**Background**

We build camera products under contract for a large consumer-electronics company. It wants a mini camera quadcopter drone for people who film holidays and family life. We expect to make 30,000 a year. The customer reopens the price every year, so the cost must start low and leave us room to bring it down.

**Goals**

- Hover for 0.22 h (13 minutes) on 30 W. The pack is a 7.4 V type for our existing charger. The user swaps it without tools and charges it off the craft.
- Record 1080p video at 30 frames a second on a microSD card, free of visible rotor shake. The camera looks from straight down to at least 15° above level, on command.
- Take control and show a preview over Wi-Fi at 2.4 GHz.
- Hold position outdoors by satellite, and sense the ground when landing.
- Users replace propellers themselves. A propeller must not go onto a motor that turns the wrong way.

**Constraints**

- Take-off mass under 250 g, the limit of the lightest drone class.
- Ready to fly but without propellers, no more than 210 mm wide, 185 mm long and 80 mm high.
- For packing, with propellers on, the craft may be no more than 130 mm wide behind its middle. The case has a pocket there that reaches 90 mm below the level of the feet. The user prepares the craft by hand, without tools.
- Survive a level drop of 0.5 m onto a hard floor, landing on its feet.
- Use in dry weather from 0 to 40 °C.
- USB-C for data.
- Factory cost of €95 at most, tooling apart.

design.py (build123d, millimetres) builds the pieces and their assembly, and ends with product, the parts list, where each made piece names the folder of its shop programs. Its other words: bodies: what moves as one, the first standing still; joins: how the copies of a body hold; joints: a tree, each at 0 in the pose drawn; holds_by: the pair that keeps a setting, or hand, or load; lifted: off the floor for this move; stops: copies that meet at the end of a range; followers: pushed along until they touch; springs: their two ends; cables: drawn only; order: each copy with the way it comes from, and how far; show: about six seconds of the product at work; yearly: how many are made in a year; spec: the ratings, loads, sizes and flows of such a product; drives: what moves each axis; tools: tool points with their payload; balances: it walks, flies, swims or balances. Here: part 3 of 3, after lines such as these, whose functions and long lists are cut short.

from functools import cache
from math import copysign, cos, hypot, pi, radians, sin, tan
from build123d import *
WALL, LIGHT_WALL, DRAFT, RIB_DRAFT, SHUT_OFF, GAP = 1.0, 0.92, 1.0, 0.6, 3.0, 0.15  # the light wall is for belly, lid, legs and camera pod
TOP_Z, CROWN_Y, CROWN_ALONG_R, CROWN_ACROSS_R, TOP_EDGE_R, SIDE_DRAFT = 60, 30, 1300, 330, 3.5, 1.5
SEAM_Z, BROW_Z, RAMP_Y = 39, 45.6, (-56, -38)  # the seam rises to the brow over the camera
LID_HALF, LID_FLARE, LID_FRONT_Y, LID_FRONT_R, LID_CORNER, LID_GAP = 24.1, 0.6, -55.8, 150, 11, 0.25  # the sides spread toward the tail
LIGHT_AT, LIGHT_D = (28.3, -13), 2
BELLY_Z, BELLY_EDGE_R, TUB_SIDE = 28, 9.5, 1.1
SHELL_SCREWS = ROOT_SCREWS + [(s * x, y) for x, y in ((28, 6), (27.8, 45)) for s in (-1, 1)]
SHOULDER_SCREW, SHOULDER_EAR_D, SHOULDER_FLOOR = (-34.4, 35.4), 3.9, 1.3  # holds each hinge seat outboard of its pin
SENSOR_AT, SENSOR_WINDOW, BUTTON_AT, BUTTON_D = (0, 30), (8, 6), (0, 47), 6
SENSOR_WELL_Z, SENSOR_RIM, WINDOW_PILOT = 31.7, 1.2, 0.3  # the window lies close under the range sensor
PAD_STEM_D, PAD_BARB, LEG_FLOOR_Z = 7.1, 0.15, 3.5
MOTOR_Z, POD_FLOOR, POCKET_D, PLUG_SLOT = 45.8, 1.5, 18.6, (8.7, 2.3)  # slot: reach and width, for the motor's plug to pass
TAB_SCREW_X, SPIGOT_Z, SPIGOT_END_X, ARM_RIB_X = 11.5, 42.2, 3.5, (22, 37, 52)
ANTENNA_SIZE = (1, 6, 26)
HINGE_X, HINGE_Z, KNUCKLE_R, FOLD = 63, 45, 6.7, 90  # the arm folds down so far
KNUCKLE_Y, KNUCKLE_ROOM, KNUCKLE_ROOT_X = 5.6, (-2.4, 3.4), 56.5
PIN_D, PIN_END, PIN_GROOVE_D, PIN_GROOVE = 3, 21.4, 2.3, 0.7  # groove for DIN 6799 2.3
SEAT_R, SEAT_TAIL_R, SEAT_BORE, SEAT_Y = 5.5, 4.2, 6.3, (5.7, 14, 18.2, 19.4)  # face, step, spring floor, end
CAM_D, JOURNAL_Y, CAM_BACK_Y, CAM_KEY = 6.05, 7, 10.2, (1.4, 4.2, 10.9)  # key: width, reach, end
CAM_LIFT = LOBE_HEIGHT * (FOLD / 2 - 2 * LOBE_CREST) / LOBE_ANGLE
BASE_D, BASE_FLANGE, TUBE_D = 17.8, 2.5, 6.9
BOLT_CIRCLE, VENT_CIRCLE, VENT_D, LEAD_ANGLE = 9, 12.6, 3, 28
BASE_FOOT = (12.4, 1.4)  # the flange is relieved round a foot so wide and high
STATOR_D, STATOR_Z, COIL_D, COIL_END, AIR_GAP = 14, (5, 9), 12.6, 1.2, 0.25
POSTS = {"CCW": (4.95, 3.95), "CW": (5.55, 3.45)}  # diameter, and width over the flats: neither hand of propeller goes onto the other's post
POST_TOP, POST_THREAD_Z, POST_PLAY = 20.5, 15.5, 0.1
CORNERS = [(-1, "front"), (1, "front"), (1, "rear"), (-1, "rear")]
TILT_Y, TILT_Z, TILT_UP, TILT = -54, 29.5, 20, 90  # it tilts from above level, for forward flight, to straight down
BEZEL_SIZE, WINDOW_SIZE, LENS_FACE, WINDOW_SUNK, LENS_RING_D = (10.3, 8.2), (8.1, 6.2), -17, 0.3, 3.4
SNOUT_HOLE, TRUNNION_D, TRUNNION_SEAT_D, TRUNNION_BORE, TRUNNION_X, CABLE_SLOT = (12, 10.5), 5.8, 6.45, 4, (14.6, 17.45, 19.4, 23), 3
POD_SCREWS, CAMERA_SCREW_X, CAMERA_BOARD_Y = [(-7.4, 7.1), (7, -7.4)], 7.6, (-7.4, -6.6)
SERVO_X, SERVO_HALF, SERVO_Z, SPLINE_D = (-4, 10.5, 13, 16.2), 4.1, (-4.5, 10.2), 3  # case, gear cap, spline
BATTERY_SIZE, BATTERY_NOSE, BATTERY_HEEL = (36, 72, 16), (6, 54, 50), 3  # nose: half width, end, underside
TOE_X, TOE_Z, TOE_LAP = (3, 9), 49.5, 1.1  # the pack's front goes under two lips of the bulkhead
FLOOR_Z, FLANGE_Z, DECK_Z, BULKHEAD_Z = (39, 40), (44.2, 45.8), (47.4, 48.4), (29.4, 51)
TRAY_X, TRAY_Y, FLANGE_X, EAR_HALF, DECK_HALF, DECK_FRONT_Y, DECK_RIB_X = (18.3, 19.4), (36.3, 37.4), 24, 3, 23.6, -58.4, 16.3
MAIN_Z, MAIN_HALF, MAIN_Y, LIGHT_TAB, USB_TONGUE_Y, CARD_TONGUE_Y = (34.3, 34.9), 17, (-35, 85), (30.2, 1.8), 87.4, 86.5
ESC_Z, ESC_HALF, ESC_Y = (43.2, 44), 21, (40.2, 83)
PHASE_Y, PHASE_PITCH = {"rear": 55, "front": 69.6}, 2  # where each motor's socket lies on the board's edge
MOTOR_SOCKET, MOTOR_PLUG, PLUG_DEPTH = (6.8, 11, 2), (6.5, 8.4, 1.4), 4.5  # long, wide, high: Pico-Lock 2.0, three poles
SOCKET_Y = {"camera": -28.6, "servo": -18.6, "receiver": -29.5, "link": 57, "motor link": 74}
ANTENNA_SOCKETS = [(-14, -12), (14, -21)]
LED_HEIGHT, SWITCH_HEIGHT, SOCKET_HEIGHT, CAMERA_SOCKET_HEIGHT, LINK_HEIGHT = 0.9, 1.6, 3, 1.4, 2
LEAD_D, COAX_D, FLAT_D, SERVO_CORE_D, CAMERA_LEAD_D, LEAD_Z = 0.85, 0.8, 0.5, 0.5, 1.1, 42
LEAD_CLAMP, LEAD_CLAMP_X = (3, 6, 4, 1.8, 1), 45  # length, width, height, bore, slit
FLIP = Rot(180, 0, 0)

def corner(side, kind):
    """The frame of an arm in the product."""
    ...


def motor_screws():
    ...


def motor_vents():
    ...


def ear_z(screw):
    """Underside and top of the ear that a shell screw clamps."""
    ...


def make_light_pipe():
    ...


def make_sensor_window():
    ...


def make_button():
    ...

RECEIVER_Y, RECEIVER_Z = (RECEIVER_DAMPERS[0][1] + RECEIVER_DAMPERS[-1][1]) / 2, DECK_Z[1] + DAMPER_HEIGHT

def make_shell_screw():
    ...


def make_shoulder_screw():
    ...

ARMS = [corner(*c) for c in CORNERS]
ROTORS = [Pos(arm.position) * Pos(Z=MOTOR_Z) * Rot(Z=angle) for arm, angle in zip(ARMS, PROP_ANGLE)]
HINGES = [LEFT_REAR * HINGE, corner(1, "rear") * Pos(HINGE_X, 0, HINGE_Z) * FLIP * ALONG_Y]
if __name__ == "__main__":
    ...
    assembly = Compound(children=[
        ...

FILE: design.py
        *[Pos(x, y, ear_z((x, y))[0] - 1.2) * FLIP * make_shell_screw() for x, y in SHELL_SCREWS],  # Shell screw
        *[Pos(s * SHOULDER_SCREW[0], SHOULDER_SCREW[1], SEAM_Z - SHOULDER_FLOOR) * FLIP * make_shoulder_screw() for s in (1, -1)],  # Shoulder screw
        Pos(*LIGHT_AT) * make_light_pipe(),  # Light pipe-1
        Pos(*SENSOR_AT, SENSOR_WELL_Z) * make_sensor_window(),  # Sensor window-1
        Pos(*BUTTON_AT, BELLY_Z) * make_button(),  # Power button-1
    ])


# ================================================================ cables
# Each lead ends in a keyed plug; those of the signal leads have no solids, and each bundle but the motor and servo leads is one strand
# Supply rails:
#   VBAT 7.4 V (6.0 to 8.4), 20 A peak: battery with its own cut-out -> blade connector -> motor board; 1 A of it through the 1.5 A fuse F1 and the flat link cable to the main board.
#   +3V3, 2 A converter U6 on the main board: controller, sensors, video processor, radio, camera, receiver, card. The button switches it on, and the controller then holds it on;
#     switched off, the drivers sleep and the craft takes 0.1 mA. USB carries data only: the pack is charged off the craft.
#   +5V, 2 A converter U5: tilt servo.  +1V2, 2 A converter U11: the video processor's core.
# Loads and sensors:
#   four rotor motors, each 5.9 A peak in the winding and 4.7 A from the battery: one sensorless controller (U1 to U4) and six MOSFETs each on the motor board, which loses 1.5 W at rated torque;
#     three 26 AWG leads through the arm to a 6.5 A plug, J3 to J6. Every plug has black, red and white on poles 1 to 3; each controller's DIR pin is strapped for its rotor's hand, and it reports its speed on a line of its own.
#   tilt servo with its potentiometer: 5 V and a timer output of the controller, three-core lead through the trunnion, socket J4.
#   camera module: 3.3 V, I2C and two MIPI lanes to the video processor, which records to the card and hands a preview to the radio; micro-coaxial bundle through the trunnion, socket J3.
#   satellite receiver with compass: 3.3 V, UART and I2C, six-core lead, socket J5.  Antennas: coaxial leads through the front arms to J6 and J7, behind the radio's matching filter and antenna switch.
#   Gyro, barometer, range sensor, button and status light lie on the main board. There are no brakes and no fan;
#   the controller's DRVOFF line cuts all four drives on a radio stop, and a pull-up cuts them if the controller or the link fails.


def cable(d, finish, points, first, last):
    """points: (body, place); first, last: the ways in which it leaves and arrives."""
    at = [Vector(p) for _, p in points]
    ways = [Vector(first), *((b - a).normalized() * (c - b).length + (c - b).normalized() * (b - a).length for a, b, c in zip(at, at[1:], at[2:])), Vector(last)]
    return {"d": d, "finish": finish, "through": [[body, [round(v, 2) for v in p], [round(v, 3) for v in w.normalized()]] for (body, _), p, w in zip(points, at, ways)]}


def sided(side, p):
    """A point given for the left side, on that side."""
    return Vector(-side * p[0], p[1], p[2])


def in_arm(side, kind, points):
    body = "airframe" if kind == "front" else ("left" if side < 0 else "right") + " rear arm"
    return [(body, sided(side, tuple((corner(-1, kind) * Pos(p)).position))) for p in points]


def in_body(side, points):
    return [("airframe", sided(side, p)) for p in points]


def bundle(way, d, across, hand=1):
    """Three cores laid in a triangle along one way."""
    at, cores = [p for _, p in way], [[], [], []]
    for k, (body, p) in enumerate(way):
        heading = (at[min(k + 1, len(at) - 1)] - at[max(k - 1, 0)]).normalized()
        across = (across - heading * across.dot(heading)).normalized()
        for n, core in enumerate(cores):
            turn = 2 * pi * n / 3
            core.append((body, p + (across * hand * sin(turn) + across.cross(heading) * cos(turn)) * 0.6 * d))
    return cores


def motor_leads(side, kind):
    """From the winding through the arm to their plug on the motor board."""
    hole, under_z = motor_vents()[0], 37.6
    way = in_arm(side, kind, [(hole.X - 0.1, hole.Y, MOTOR_Z + STATOR_Z[0] - COIL_END), (hole.X - 0.1, hole.Y, MOTOR_Z + BASE_FOOT[1]), (hole.X, hole.Y, MOTOR_Z), (hole.X + 1.1, hole.Y + 0.05, LEAD_Z + 1.1), (hole.X + 3.8, 3.05, LEAD_Z),
                              (TAB_SCREW_X + 1.5, 2.95, LEAD_Z), (23, 1, LEAD_Z)])
    if kind == "front":
        way += in_arm(side, kind, [(40, 0.8, LEAD_Z), (60, 0.8, LEAD_Z)]) + in_body(side, [(-28.6, -17.4, 41.6), (-24.8, -15.4, 39.4), (-22.2, -11.4, 37.4), (-21.4, -5, 37.2), (-21.4, 6, under_z), (-21.2, 18, under_z), (-21.2, 44, under_z), (-21.6, PHASE_Y[kind] - 11, under_z)])
    else:
        way += in_arm(side, kind, [*((LEAD_CLAMP_X + x, 0, LEAD_Z) for x in (-6, -2, 2, 5)), (HINGE_X - 7, 0.5, LEAD_Z), (HINGE_X, 0.6, LEAD_Z - 0.2)])
        way += in_body(side, [(-30.6, 17.2, 42), (-27.2, 16, 41.8), (-24.8, 18.6, 40.8), (-24.5, 23, 39), (-23.8, 30, under_z), (-23.5, PHASE_Y[kind] - 11, under_z)])
    leads = sorted(bundle(way, LEAD_D, (way[5][1] - way[4][1]).cross(Vector(0, 0, 1)), -side), key=lambda lead: abs(lead[-1][1].X))
    back, level = ESC_HALF + MOTOR_PLUG[0] - PLUG_DEPTH, ESC_Z[1] + MOTOR_SOCKET[2] / 2
    for n, lead in enumerate(leads):
        y = PHASE_Y[kind] + (1 - n) * PHASE_PITCH
        lead += in_body(side, [(-back - 0.6 - 0.4 * n, y - 4.5, under_z + 0.6), (-back - 3, y - 1.2, under_z + 3.4), (-back - 2.3, y, level - 0.9), (-back, y, level)])
    return [cable(LEAD_D, colour + " rubber", lead, (0, 0, -1), (-side, 0, 0)) for colour, lead in zip(("black", "red", "white"), leads[::-side])]


def antenna_lead(side):
    top, socket_z = LEG_FLOOR_Z + WALL + ANTENNA_SIZE[2], MAIN_Z[0] - 1.6
    x, y = ANTENNA_SOCKETS[side > 0]
    way = in_arm(side, "front", [(0, -2, top), (1.5, -2.6, 36.5), (7, -3.1, 40.6), (TAB_SCREW_X + 1, -3.1, 41.2), (23, -1.8, 41.6), (60, -2, 41.6)])
    return cable(COAX_D, "grey rubber", way + in_body(side, [(-28, y / 2 - 13, 39.5), (-22, y, socket_z + 1.5), (-abs(x), y, socket_z)]), (0, 0, 1), (-side, 0, 0))


def out_of_pod(start, level, outer, socket, high):
    """From inside the pod through the hollow trunnion, out behind the left foot and under the bulkhead."""
    at, socket_z = lambda x, y, z: Vector(x, TILT_Y + y, TILT_Z + z), MAIN_Z[0] - high / 2
    way = [("camera", at(*p)) for p in start] + [("camera", at(-TRUNNION_X[0] + 1, -0.3, level)), ("airframe", at(-TRUNNION_X[1], -0.3, level)), ("airframe", at(-20.6, 1, level)), ("airframe", at(-21.8, 4.6, level + 0.1))]
    return way + in_body(-1, [(-outer, -TRAY_Y[1], BULKHEAD_Z[0] + 2 + level), (-outer, socket - 4, socket_z - 0.6), (-MAIN_HALF - 0.5, socket, socket_z)])


def camera_lead():
    way = out_of_pod([(-7.5, CAMERA_BOARD_Y[1], -3.3), (-8.6, -2.6, -2.2)], -0.65, 21.3, SOCKET_Y["camera"], CAMERA_SOCKET_HEIGHT)
    return cable(CAMERA_LEAD_D, "black rubber", way, (0, 1, 0), (1, 0, 0))


def servo_leads():
    cores = bundle(out_of_pod([(SERVO_X[0], -1, 0)], 0.65, 22.6, SOCKET_Y["servo"], SOCKET_HEIGHT), SERVO_CORE_D, Vector(0, 0, 1))
    return [cable(SERVO_CORE_D, colour + " rubber", core, (-1, 0, 0), (1, 0, 0)) for colour, core in zip(("black", "red", "white"), cores)]


def receiver_lead():
    socket_z, y = MAIN_Z[0] - SOCKET_HEIGHT / 2, SOCKET_Y["receiver"]
    way = [(14.5, RECEIVER_Y, RECEIVER_Z + 1.9), (22, RECEIVER_Y + 2, RECEIVER_Z + 1.9), (27, -41.2, RECEIVER_Z - 1), (27, -40.2, 43.5), (25.8, -38.6, 39.5), (24, -35, 36.4), (20.8, y - 0.8, socket_z + 0.6), (MAIN_HALF + 0.5, y, socket_z)]
    return cable(1.2, "black rubber", [("airframe", p) for p in way], (1, 0, 0), (-1, 0, 0))


def link_cable():
    """Loops behind the frame's cross bar, well clear of the battery connector's tails, and long enough to be plugged in while the main board is held below its place."""
    start, y, high, low, r = SOCKET_Y["motor link"], SOCKET_Y["link"], ESC_Z[0] - LINK_HEIGHT / 2, MAIN_Z[1] + LINK_HEIGHT / 2, 2.4
    bend = BUTTON_AT[1] + 2.3 + r
    way = [(0, start, high), (0, start - 7, low + 2 * r), (0, bend + 3, low + 2 * r), (0, bend, low + 2 * r), (0, bend - r, low + r), (0, bend, low), (0, y, low)]
    return cable(FLAT_D, "white plastic", [("airframe", p) for p in way], (0, -1, 0), (0, 1, 0))


# ================================================================ the product
WHITE, GREY, BLADE_GREY, BLACK = "#f2f1ee plastic", "#b6bac2 plastic", "#8e8f90 plastic", "#222326 plastic"
ROTOR_NAMES = [f"{kind} {'left' if side < 0 else 'right'} rotor" for side, kind in CORNERS]
SIDE_NAMES = ("left", "right")
UP, DOWN, AHEAD, ASTERN = [0, 0, 1], [0, 0, -1], [0, -1, 0], [0, 1, 0]


def made(folder, material, finish, **more):
    return {"folder": folder, "material": material, "finish": finish, **more}


def bought(name, material, finish, grams, **more):
    return {"bought": name, "material": material, "finish": finish, "grams": grams, **more}

def tapped(d, pitch, start, end):
    return {"male": False, "d": d, "pitch": pitch, "from": list(start), "to": list(end)}


def copies(name, k, each=1):
    """The copies of a piece that belong to corner k."""
    return [f"{name}-{k * each + n + 1}" for n in range(each)]


def put(names, way=None, travel=0, **more):
    return {"put": [names] if isinstance(names, str) else names, **({"from": list(way), "travel": travel} if way else {}), **more}


def group(name, *steps):
    return {"group": name, "steps": list(steps)}


def handed(name, k):
    return f"{name} {('CCW', 'CW')[k % 2]}-{k // 2 + 1}"


def rotor_copies(k):
    return [f"{name}-{k + 1}" for name in ("Motor bell", "Hub cap", "Propeller screw, nylon patch")] + [handed("Hub collar", k), handed("Propeller", k)]


REAR_ARMS = [(3, "Left rear arm-1", "Rear wire cover-2"), (2, "Right rear arm-1", "Rear wire cover-1")]  # corner, arm, cover


def rear_arm_copies(k, arm, cover):
    return [arm, cover, f"Lead clamp-{k - 1}", f"Hinge pin-{4 - k}", f"Hinge clip-{4 - k}"] + [f"{name}-{k + 1}" for name in ("Leg", "Foot pad", "Leg screw", "Motor stator")] + copies("Motor screw, nylon patch", k, 4)


def leg_steps(k):
    return group(f"leg {k + 1}", put(f"Leg-{k + 1}"), put(f"Foot pad-{k + 1}", DOWN, 5), *([put(f"Antenna-{k + 1}", UP, 35)] if k < 2 else []))


def arm_steps(k, cover):
    """The motor's plug goes down through the slot in the pod, and its leads are laid in the channel before the cover."""
    n = k + 1
    return [put([f"Motor stator-{n}", f"Motor bell-{n}", handed("Hub collar", k)], UP, 8), put(copies("Motor screw, nylon patch", k, 4), DOWN, 15), put(cover, DOWN, 8), put(f"@leg {n}", DOWN, 12), put(f"Leg screw-{n}", DOWN, 10)]


def hinge_steps(n):
    out = HINGES[n].z_axis.direction * -1
    return [put(f"Hinge spring-{n + 1}", out, 20), put(f"Hinge cam-{n + 1}", out, 15), put(f"@{SIDE_NAMES[n]} arm", out, 24),
            put(f"Thrust washer-{n + 1}", path=[list(out * (SEAT_Y[3] - PIN_END - 0.1)), [0, 0, -12]]), put(f"Hinge clip-{n + 1}", DOWN, 12)]


def on_hinge(n, along):
    return list((HINGES[n] * Pos(Z=along)).position)


MOTOR_UNIT = "brushless outrunner motor 1404, 3800 rpm/V, 7.4 V 35 W, sensorless, balanced, with keyed propeller seat and leads"
SERVO_UNIT = "micro servo 2 g, 5 V, 0.025 N m, gears 200:1, with potentiometer"
SHORT_SCREW = {"bought": "TAPPING 1.7x5"}

product = {
    "name": "Mini camera quadcopter drone",
    "yearly": 30000,
    "balances": True,
    "pieces": {
        "Upper shell": made("upper_shell", "PC-ABS", WHITE),
        "Lower shell": made("lower_shell", "PC-ABS", WHITE),
        "Lid": made("lid", "PC-ABS", WHITE),
        "Frame": made("frame", "PC-ABS", BLACK),
        "Left rear arm": made("left_rear_arm", "PA6-GF30", WHITE),
        "Right rear arm": made("right_rear_arm", "PA6-GF30", WHITE),
        "Left front wire cover": made("left_front_cover", "PC-ABS", WHITE),
        "Right front wire cover": made("right_front_cover", "PC-ABS", WHITE),
        "Rear wire cover": made("rear_cover", "PC-ABS", WHITE),
        "Lead clamp": made("lead_clamp", "TPU", "black rubber"),
        "Leg": made("leg", "PC-ABS", GREY),
        "Foot pad": made("foot_pad", "TPU", "dark grey rubber"),
        "Hinge seat": made("hinge_seat", "PA6-GF30", BLACK),
        "Hinge pin": made("hinge_pin", "stainless steel 304", "stainless steel"),
        "Hinge cam": made("hinge_cam", "acetal (POM)", WHITE),
        "Hinge spring": made("hinge_spring", "stainless steel 304", "stainless steel"),
        "Propeller CCW": made("ccw_propeller", "PA6-GF30", BLADE_GREY),
        "Propeller CW": made("cw_propeller", "PA6-GF30", BLADE_GREY),
        "Hub cap": made("hub_cap", "aluminium 6061-T6", "aluminium"),
        "Camera fork": made("fork", "PC-ABS", GREY),
        "Camera pod front": made("pod_front", "PC-ABS", GREY),
        "Camera pod back": made("pod_back", "PC-ABS", GREY),
        "Bezel": made("bezel", "ABS", "#c9cacd plastic"),
        "Camera window": made("camera_window", "PC", "clear"),
        "Lens mask": made("lens_mask", "PET", "#26272a plastic"),
        "Trunnion": made("trunnion", "acetal (POM)", BLACK),
        "Servo horn": made("servo_horn", "acetal (POM)", BLACK),
        "Damper": made("damper", "silicone", "black rubber"),
        "Light pipe": made("light_pipe", "PC", "clear"),
        "Sensor window": made("sensor_window", "PC", "clear"),
        "Power button": made("button", "silicone", "light grey rubber"),
        "Main board": made("main_board", "FR4", "green"),
        "Motor board": made("motor_board", "FR4", "green"),
        "Heat spreader": made("heat_spreader", "aluminium 6063-T6", "black anodised"),
        "Motor stator": bought(MOTOR_UNIT, "aluminium 6061-T6", "black anodised", 4.5, threads=[tapped(2, 0.4, (p.X, p.Y, 0), (p.X, p.Y, BASE_FLANGE)) for p in (q.rotate(Axis.Z, -LEAD_ANGLE) for q in motor_screws())]),
        "Motor bell": bought(MOTOR_UNIT, "steel DC01", "nickel", 4.2),
        **{f"Hub collar {hand}": bought(MOTOR_UNIT, "aluminium 6061-T6", "black anodised", 1.2, threads=[tapped(2, 0.4, (0, 0, POST_TOP), (0, 0, POST_THREAD_Z))]) for hand in POSTS},
        "Motor socket": bought("Pico-Lock 2.0 socket, 3 poles, 6.5 A, keyed", "PA6-GF30", BLACK, 0.15),
        "Motor plug": bought("Pico-Lock 2.0 plug, 3 poles, 6.5 A, keyed and latched, crimped to the motor's leads", "PA6-GF30", BLACK, 0.1),
        "Thrust washer": bought("PTFE thrust washer 3.1 x 5 x 0.3", "PTFE", WHITE, 0.01),
        "Camera module": bought("MIPI camera module 1080p with its own regulators and clock, 3.3 V 0.2 W, with lens and lead", "FR4", BLACK, 2),
        "Tilt servo case": bought(SERVO_UNIT, "PC", BLACK, 2.1),
        "Tilt servo output": bought(SERVO_UNIT, "brass C360", "brass", 0.2, threads=[tapped(1.6, 0.35, (0, 0, SERVO_X[3]), (0, 0, SERVO_X[3] - 4))]),
        "Satellite receiver": bought("GNSS receiver module with ceramic patch antenna and compass, 3.3 V 0.1 W", "FR4", "#c9b08a plastic", 4.2),
        "Antenna": bought("printed antenna 2.4 GHz with coaxial lead and U.FL plug", "FR4", BLACK, 0.4),
        "Battery": bought("lithium polymer battery pack in a hard case, 7.4 V 1.3 Ah, 25 A, with protection, balancing, thermistor and two pinch latches", "PC", "#55585e plastic", 62),
        "Battery connector": bought("blade battery connector, 4 poles, 25 A", "PA6-GF30", BLACK, 0.9),
        "Video processor": bought("ESP32-P4NRW32 video processor with image pipeline and 1080p30 H.264 encoder, QFN-104 10 x 10, 3.3 V 0.7 W", "bakelite", BLACK, 0.25),
        "Radio chip": bought("ESP32-S3FH4R2 Wi-Fi radio for control and preview, QFN-56 7 x 7, 3.3 V 0.9 W", "bakelite", BLACK, 0.12),
        "Thermal pad": bought("thermal pad 7 x 7 x 1.25, 3 W/mK", "silicone", "#6fa3d8 rubber", 0.14),  # drawn as the spreader squeezes it, by a fifth
        "Hinge clip": {"bought": "DIN6799 2.3"},
        "Motor screw, nylon patch": {"bought": "ISO7045 M2x4"},
        "Propeller screw, nylon patch": {"bought": "ISO10642 M2x6"},
        "Horn screw, thread lock": {"bought": "ISO7045 M1.6x4"},
        "Main board screw": {"bought": "TAPPING 1.7x4"},
        "Shell screw": {"bought": "TAPPING 1.7x8"},
        "Shoulder screw": {"bought": "TAPPING 1.7x12"},
        **{f"{name} screw": SHORT_SCREW for name in ("Leg", "Hinge", "Camera", "Pod", "Motor board", "Spreader")},
    },
    "bodies": {
        "airframe": ["Upper shell-1"],
        **{f"{name} rear arm": rear_arm_copies(*arm) for name, arm in zip(SIDE_NAMES, REAR_ARMS)},
        **{f"{name} cam": [f"Hinge cam-{n + 1}"] for n, name in enumerate(SIDE_NAMES)},
        **{name: rotor_copies(k) for k, name in enumerate(ROTOR_NAMES)},
        "camera": ["Camera pod front-1", "Camera pod back-1", "Bezel-1", "Camera window-1", "Lens mask-1", "Camera module-1", "Tilt servo case-1", *copies("Camera screw", 0, 2), *copies("Pod screw", 0, 2)],
    },
    "joins": [
        *(join for n in range(1, 5) for join in ([f"Foot pad-{n}", f"Leg-{n}", "press"], [f"Motor socket-{n}", "Motor board-1", "solder"], [f"Motor plug-{n}", f"Motor socket-{n}", "press"])),
        *(join for k, arm, cover in REAR_ARMS for join in ([cover, arm, "glue"], [f"Lead clamp-{k - 1}", cover, "glue"])),
        *([f"{side} front wire cover-1", "Upper shell-1", "glue"] for side in ("Left", "Right")),
        *([f"Antenna-{n}", f"Leg-{n}", "glue"] for n in (1, 2)),
        *([f"Hinge pin-{n}", arm, "press"] for n, (_, arm, _) in enumerate(REAR_ARMS, 1)),
        *([f"Hinge clip-{n}", f"Hinge pin-{n}", "snap"] for n in (1, 2)),
        *([damper, "Frame-1", "snap"] for damper in copies("Damper", 0, 8)),
        *(["Camera fork-1", damper, "snap"] for damper in copies("Damper", 0, 4)),
        *(["Satellite receiver-1", damper, "snap"] for damper in copies("Damper", 1, 4)),
        ["Lid-1", "Upper shell-1", "snap"], ["Battery-1", "Frame-1", "snap"], ["Power button-1", "Lower shell-1", "snap"],
        ["Light pipe-1", "Upper shell-1", "glue"], ["Sensor window-1", "Lower shell-1", "glue"],
        ["Bezel-1", "Camera pod front-1", "glue"], ["Lens mask-1", "Bezel-1", "glue"], ["Camera window-1", "Lens mask-1", "glue"],
        ["Trunnion-1", "Camera fork-1", "snap"], ["Servo horn-1", "Camera fork-1", "press"],
        ["Battery connector-1", "Motor board-1", "solder"], ["Video processor-1", "Main board-1", "solder"], ["Radio chip-1", "Main board-1", "solder"],
        *([pad, "Heat spreader-1", "glue"] for pad in copies("Thermal pad", 0, 2)),
    ],
    "joints": [
        *({"name": f"{name} fold", "type": "hinge", "on": "airframe", "moves": f"{name} rear arm", "at": on_hinge(n, KNUCKLE_Y), "axis": list(ARMS[REAR_ARMS[n][0]].y_axis.direction * -1), "range": [0, FOLD],
           "holds_by": [f"Hinge cam-{n + 1}", REAR_ARMS[n][1]], "lifted": True} for n, name in enumerate(SIDE_NAMES)),
        *({"name": f"{name} detent", "type": "slide", "on": "airframe", "moves": f"{name} cam", "at": on_hinge(n, CAM_BACK_Y), "axis": list(HINGES[n].z_axis.direction), "range": [0, CAM_LIFT + 0.1]} for n, name in enumerate(SIDE_NAMES)),
        *({"name": name, "type": "hinge", "on": "airframe" if kind == "front" else f"{SIDE_NAMES[side > 0]} rear arm", "moves": name, "at": list((rotor * Pos(Z=sum(STATOR_Z) / 2)).position), "axis": UP}
          for name, (side, kind), rotor in zip(ROTOR_NAMES, CORNERS, ROTORS)),
        {"name": "camera tilt", "type": "hinge", "on": "airframe", "moves": "camera", "at": [0, TILT_Y, TILT_Z], "axis": [1, 0, 0], "range": [-TILT_UP, TILT]},
    ],
    "stops": [{"joint": f"{name} fold", "at": end, "between": [REAR_ARMS[n][1], f"Hinge seat-{n + 1}"]} for n, name in enumerate(SIDE_NAMES) for end in (0, FOLD)],
    "followers": [{"joint": f"{name} detent", "between": [f"Hinge cam-{n + 1}", REAR_ARMS[n][1]], "toward": -1} for n, name in enumerate(SIDE_NAMES)],
    "springs": [{"copy": f"Hinge spring-{n + 1}", "from": [f"{name} cam", on_hinge(n, CAM_BACK_Y)], "to": ["airframe", on_hinge(n, SEAT_Y[2])]} for n, name in enumerate(SIDE_NAMES)],
    "drives": [
        *({"joint": name, "by": [f"Motor stator-{k + 1}", f"Motor bell-{k + 1}"], "rated": 0.008, "peak": 0.014, "speed": 18000 * 6} for k, name in enumerate(ROTOR_NAMES)),
        {"joint": "camera tilt", "by": ["Tilt servo case-1", "Tilt servo output-1"], "rated": 0.01, "peak": 0.025, "speed": 120},
    ],
    "tools": [{"on": "Camera window-1", "at": [0, TILT_Y + LENS_FACE + WINDOW_SUNK, TILT_Z], "payload_kg": 0}],  # the camera is the only payload
    "cables": [
        *(lead for side, kind in CORNERS for lead in motor_leads(side, kind)),
        *(antenna_lead(side) for side in (-1, 1)),
        *servo_leads(), camera_lead(), receiver_lead(), link_cable(),
    ],
    "order": [
        *(leg_steps(k) for k in range(4)),
        *(group(f"{name} cover", put(cover), put(f"Lead clamp-{k - 1}", UP, 4)) for name, (k, _, cover) in zip(SIDE_NAMES, REAR_ARMS)),
        *(group(f"{name} arm", put(arm), put(f"Hinge pin-{n + 1}", HINGES[n].z_axis.direction * -1, 29), *arm_steps(k, f"@{name} cover")) for n, (name, (k, arm, _)) in enumerate(zip(SIDE_NAMES, REAR_ARMS))),
        group("pod", put("Camera pod front-1"), put("Camera module-1", ASTERN, 18), put(copies("Camera screw", 0, 2), ASTERN, 14), put(["Tilt servo case-1", "Tilt servo output-1"], ASTERN, 8),
              put("Camera pod back-1", ASTERN, 8), put(copies("Pod screw", 0, 2), ASTERN, 16), put("Bezel-1", AHEAD, 5), put("Lens mask-1", AHEAD, 3), put("Camera window-1", AHEAD, 3)),
        group("gimbal", put("Camera fork-1"), put(copies("Damper", 0, 4), UP, 5), put("@pod", ASTERN, 32), put("Trunnion-1", [-1, 0, 0], 13), put("Servo horn-1", [1, 0, 0], 14), put("Horn screw, thread lock-1", [1, 0, 0], 14)),
        group("motor board", put("Motor board-1"), put(copies("Motor socket", 0, 4), UP, 3), put("Battery connector-1", UP, 4)),
        group("spreader", put("Heat spreader-1"), put(copies("Thermal pad", 0, 2), UP, 4)),
        group("main board", put("Main board-1"), put(["Video processor-1", "Radio chip-1"], DOWN, 3)),
        group("core", put("Frame-1"), put(copies("Hinge seat", 0, 2), UP, 12), put(copies("Hinge screw", 0, 4), UP, 8),
              put(copies("Damper", 1, 4), UP, 5), put("Satellite receiver-1", UP, 6), put("@gimbal", DOWN, 20),
              put("@motor board", UP, 6), put(copies("Motor board screw", 0, 4), UP, 8), put("@main board", DOWN, 8), put(copies("Main board screw", 0, 3), DOWN, 8), put("@spreader", DOWN, 6), put(copies("Spreader screw", 0, 3), DOWN, 8)),
        group("belly", put("Lower shell-1"), put("Sensor window-1", UP, 16), put("Power button-1", DOWN, 7)),
        put("Upper shell-1"), *arm_steps(0, "Left front wire cover-1"), *arm_steps(1, "Right front wire cover-1"),
        put("Light pipe-1", DOWN, 20), put("@core", DOWN, 25), *hinge_steps(0), *hinge_steps(1),
        *(put(f"Motor plug-{k + 1}", [side, 0, 0], PLUG_DEPTH + 0.5) for k, (side, _) in enumerate(CORNERS)),
        put("@belly", DOWN, 32), put(copies("Shell screw", 0, len(SHELL_SCREWS)) + copies("Shoulder screw", 0, 2), DOWN, 25),
        put("Battery-1", path=[[0, 2, 0.3], [0, 0, 22]], turn={"at": [0, -BATTERY_SIZE[1] / 2, TOE_Z], "axis": [1, 0, 0], "angle": 9}),
        put("Lid-1", [0, 1, 0.5], 12, turn={"at": [0, LID_FRONT_Y, TOP_Z - 4], "axis": [1, 0, 0], "angle": 8}),
        put([handed("Propeller", k) for k in range(4)], UP, 8), put(copies("Hub cap", 0, 4), UP, 4), put(copies("Propeller screw, nylon patch", 0, 4), UP, 8),
    ],
    "show": [
        {"move": {"left fold": 60, "right fold": 60}, "seconds": 0.8},
        {"move": {"left fold": 0, "right fold": 0}, "seconds": 0.8},
        {"light": True, "seconds": 0.3},
        {"move": {**{name: 1440 * (1, -1)[k % 2] for k, name in enumerate(ROTOR_NAMES)}, "camera tilt": TILT}, "seconds": 2.2, "steady": True},
        {"move": {**{name: 2880 * (1, -1)[k % 2] for k, name in enumerate(ROTOR_NAMES)}, "camera tilt": -TILT_UP}, "seconds": 2.2, "steady": True},
    ],
    "spec": {"grams": 205, "volts": 7.4, "watts": 30, "run_hours": 0.22},
}
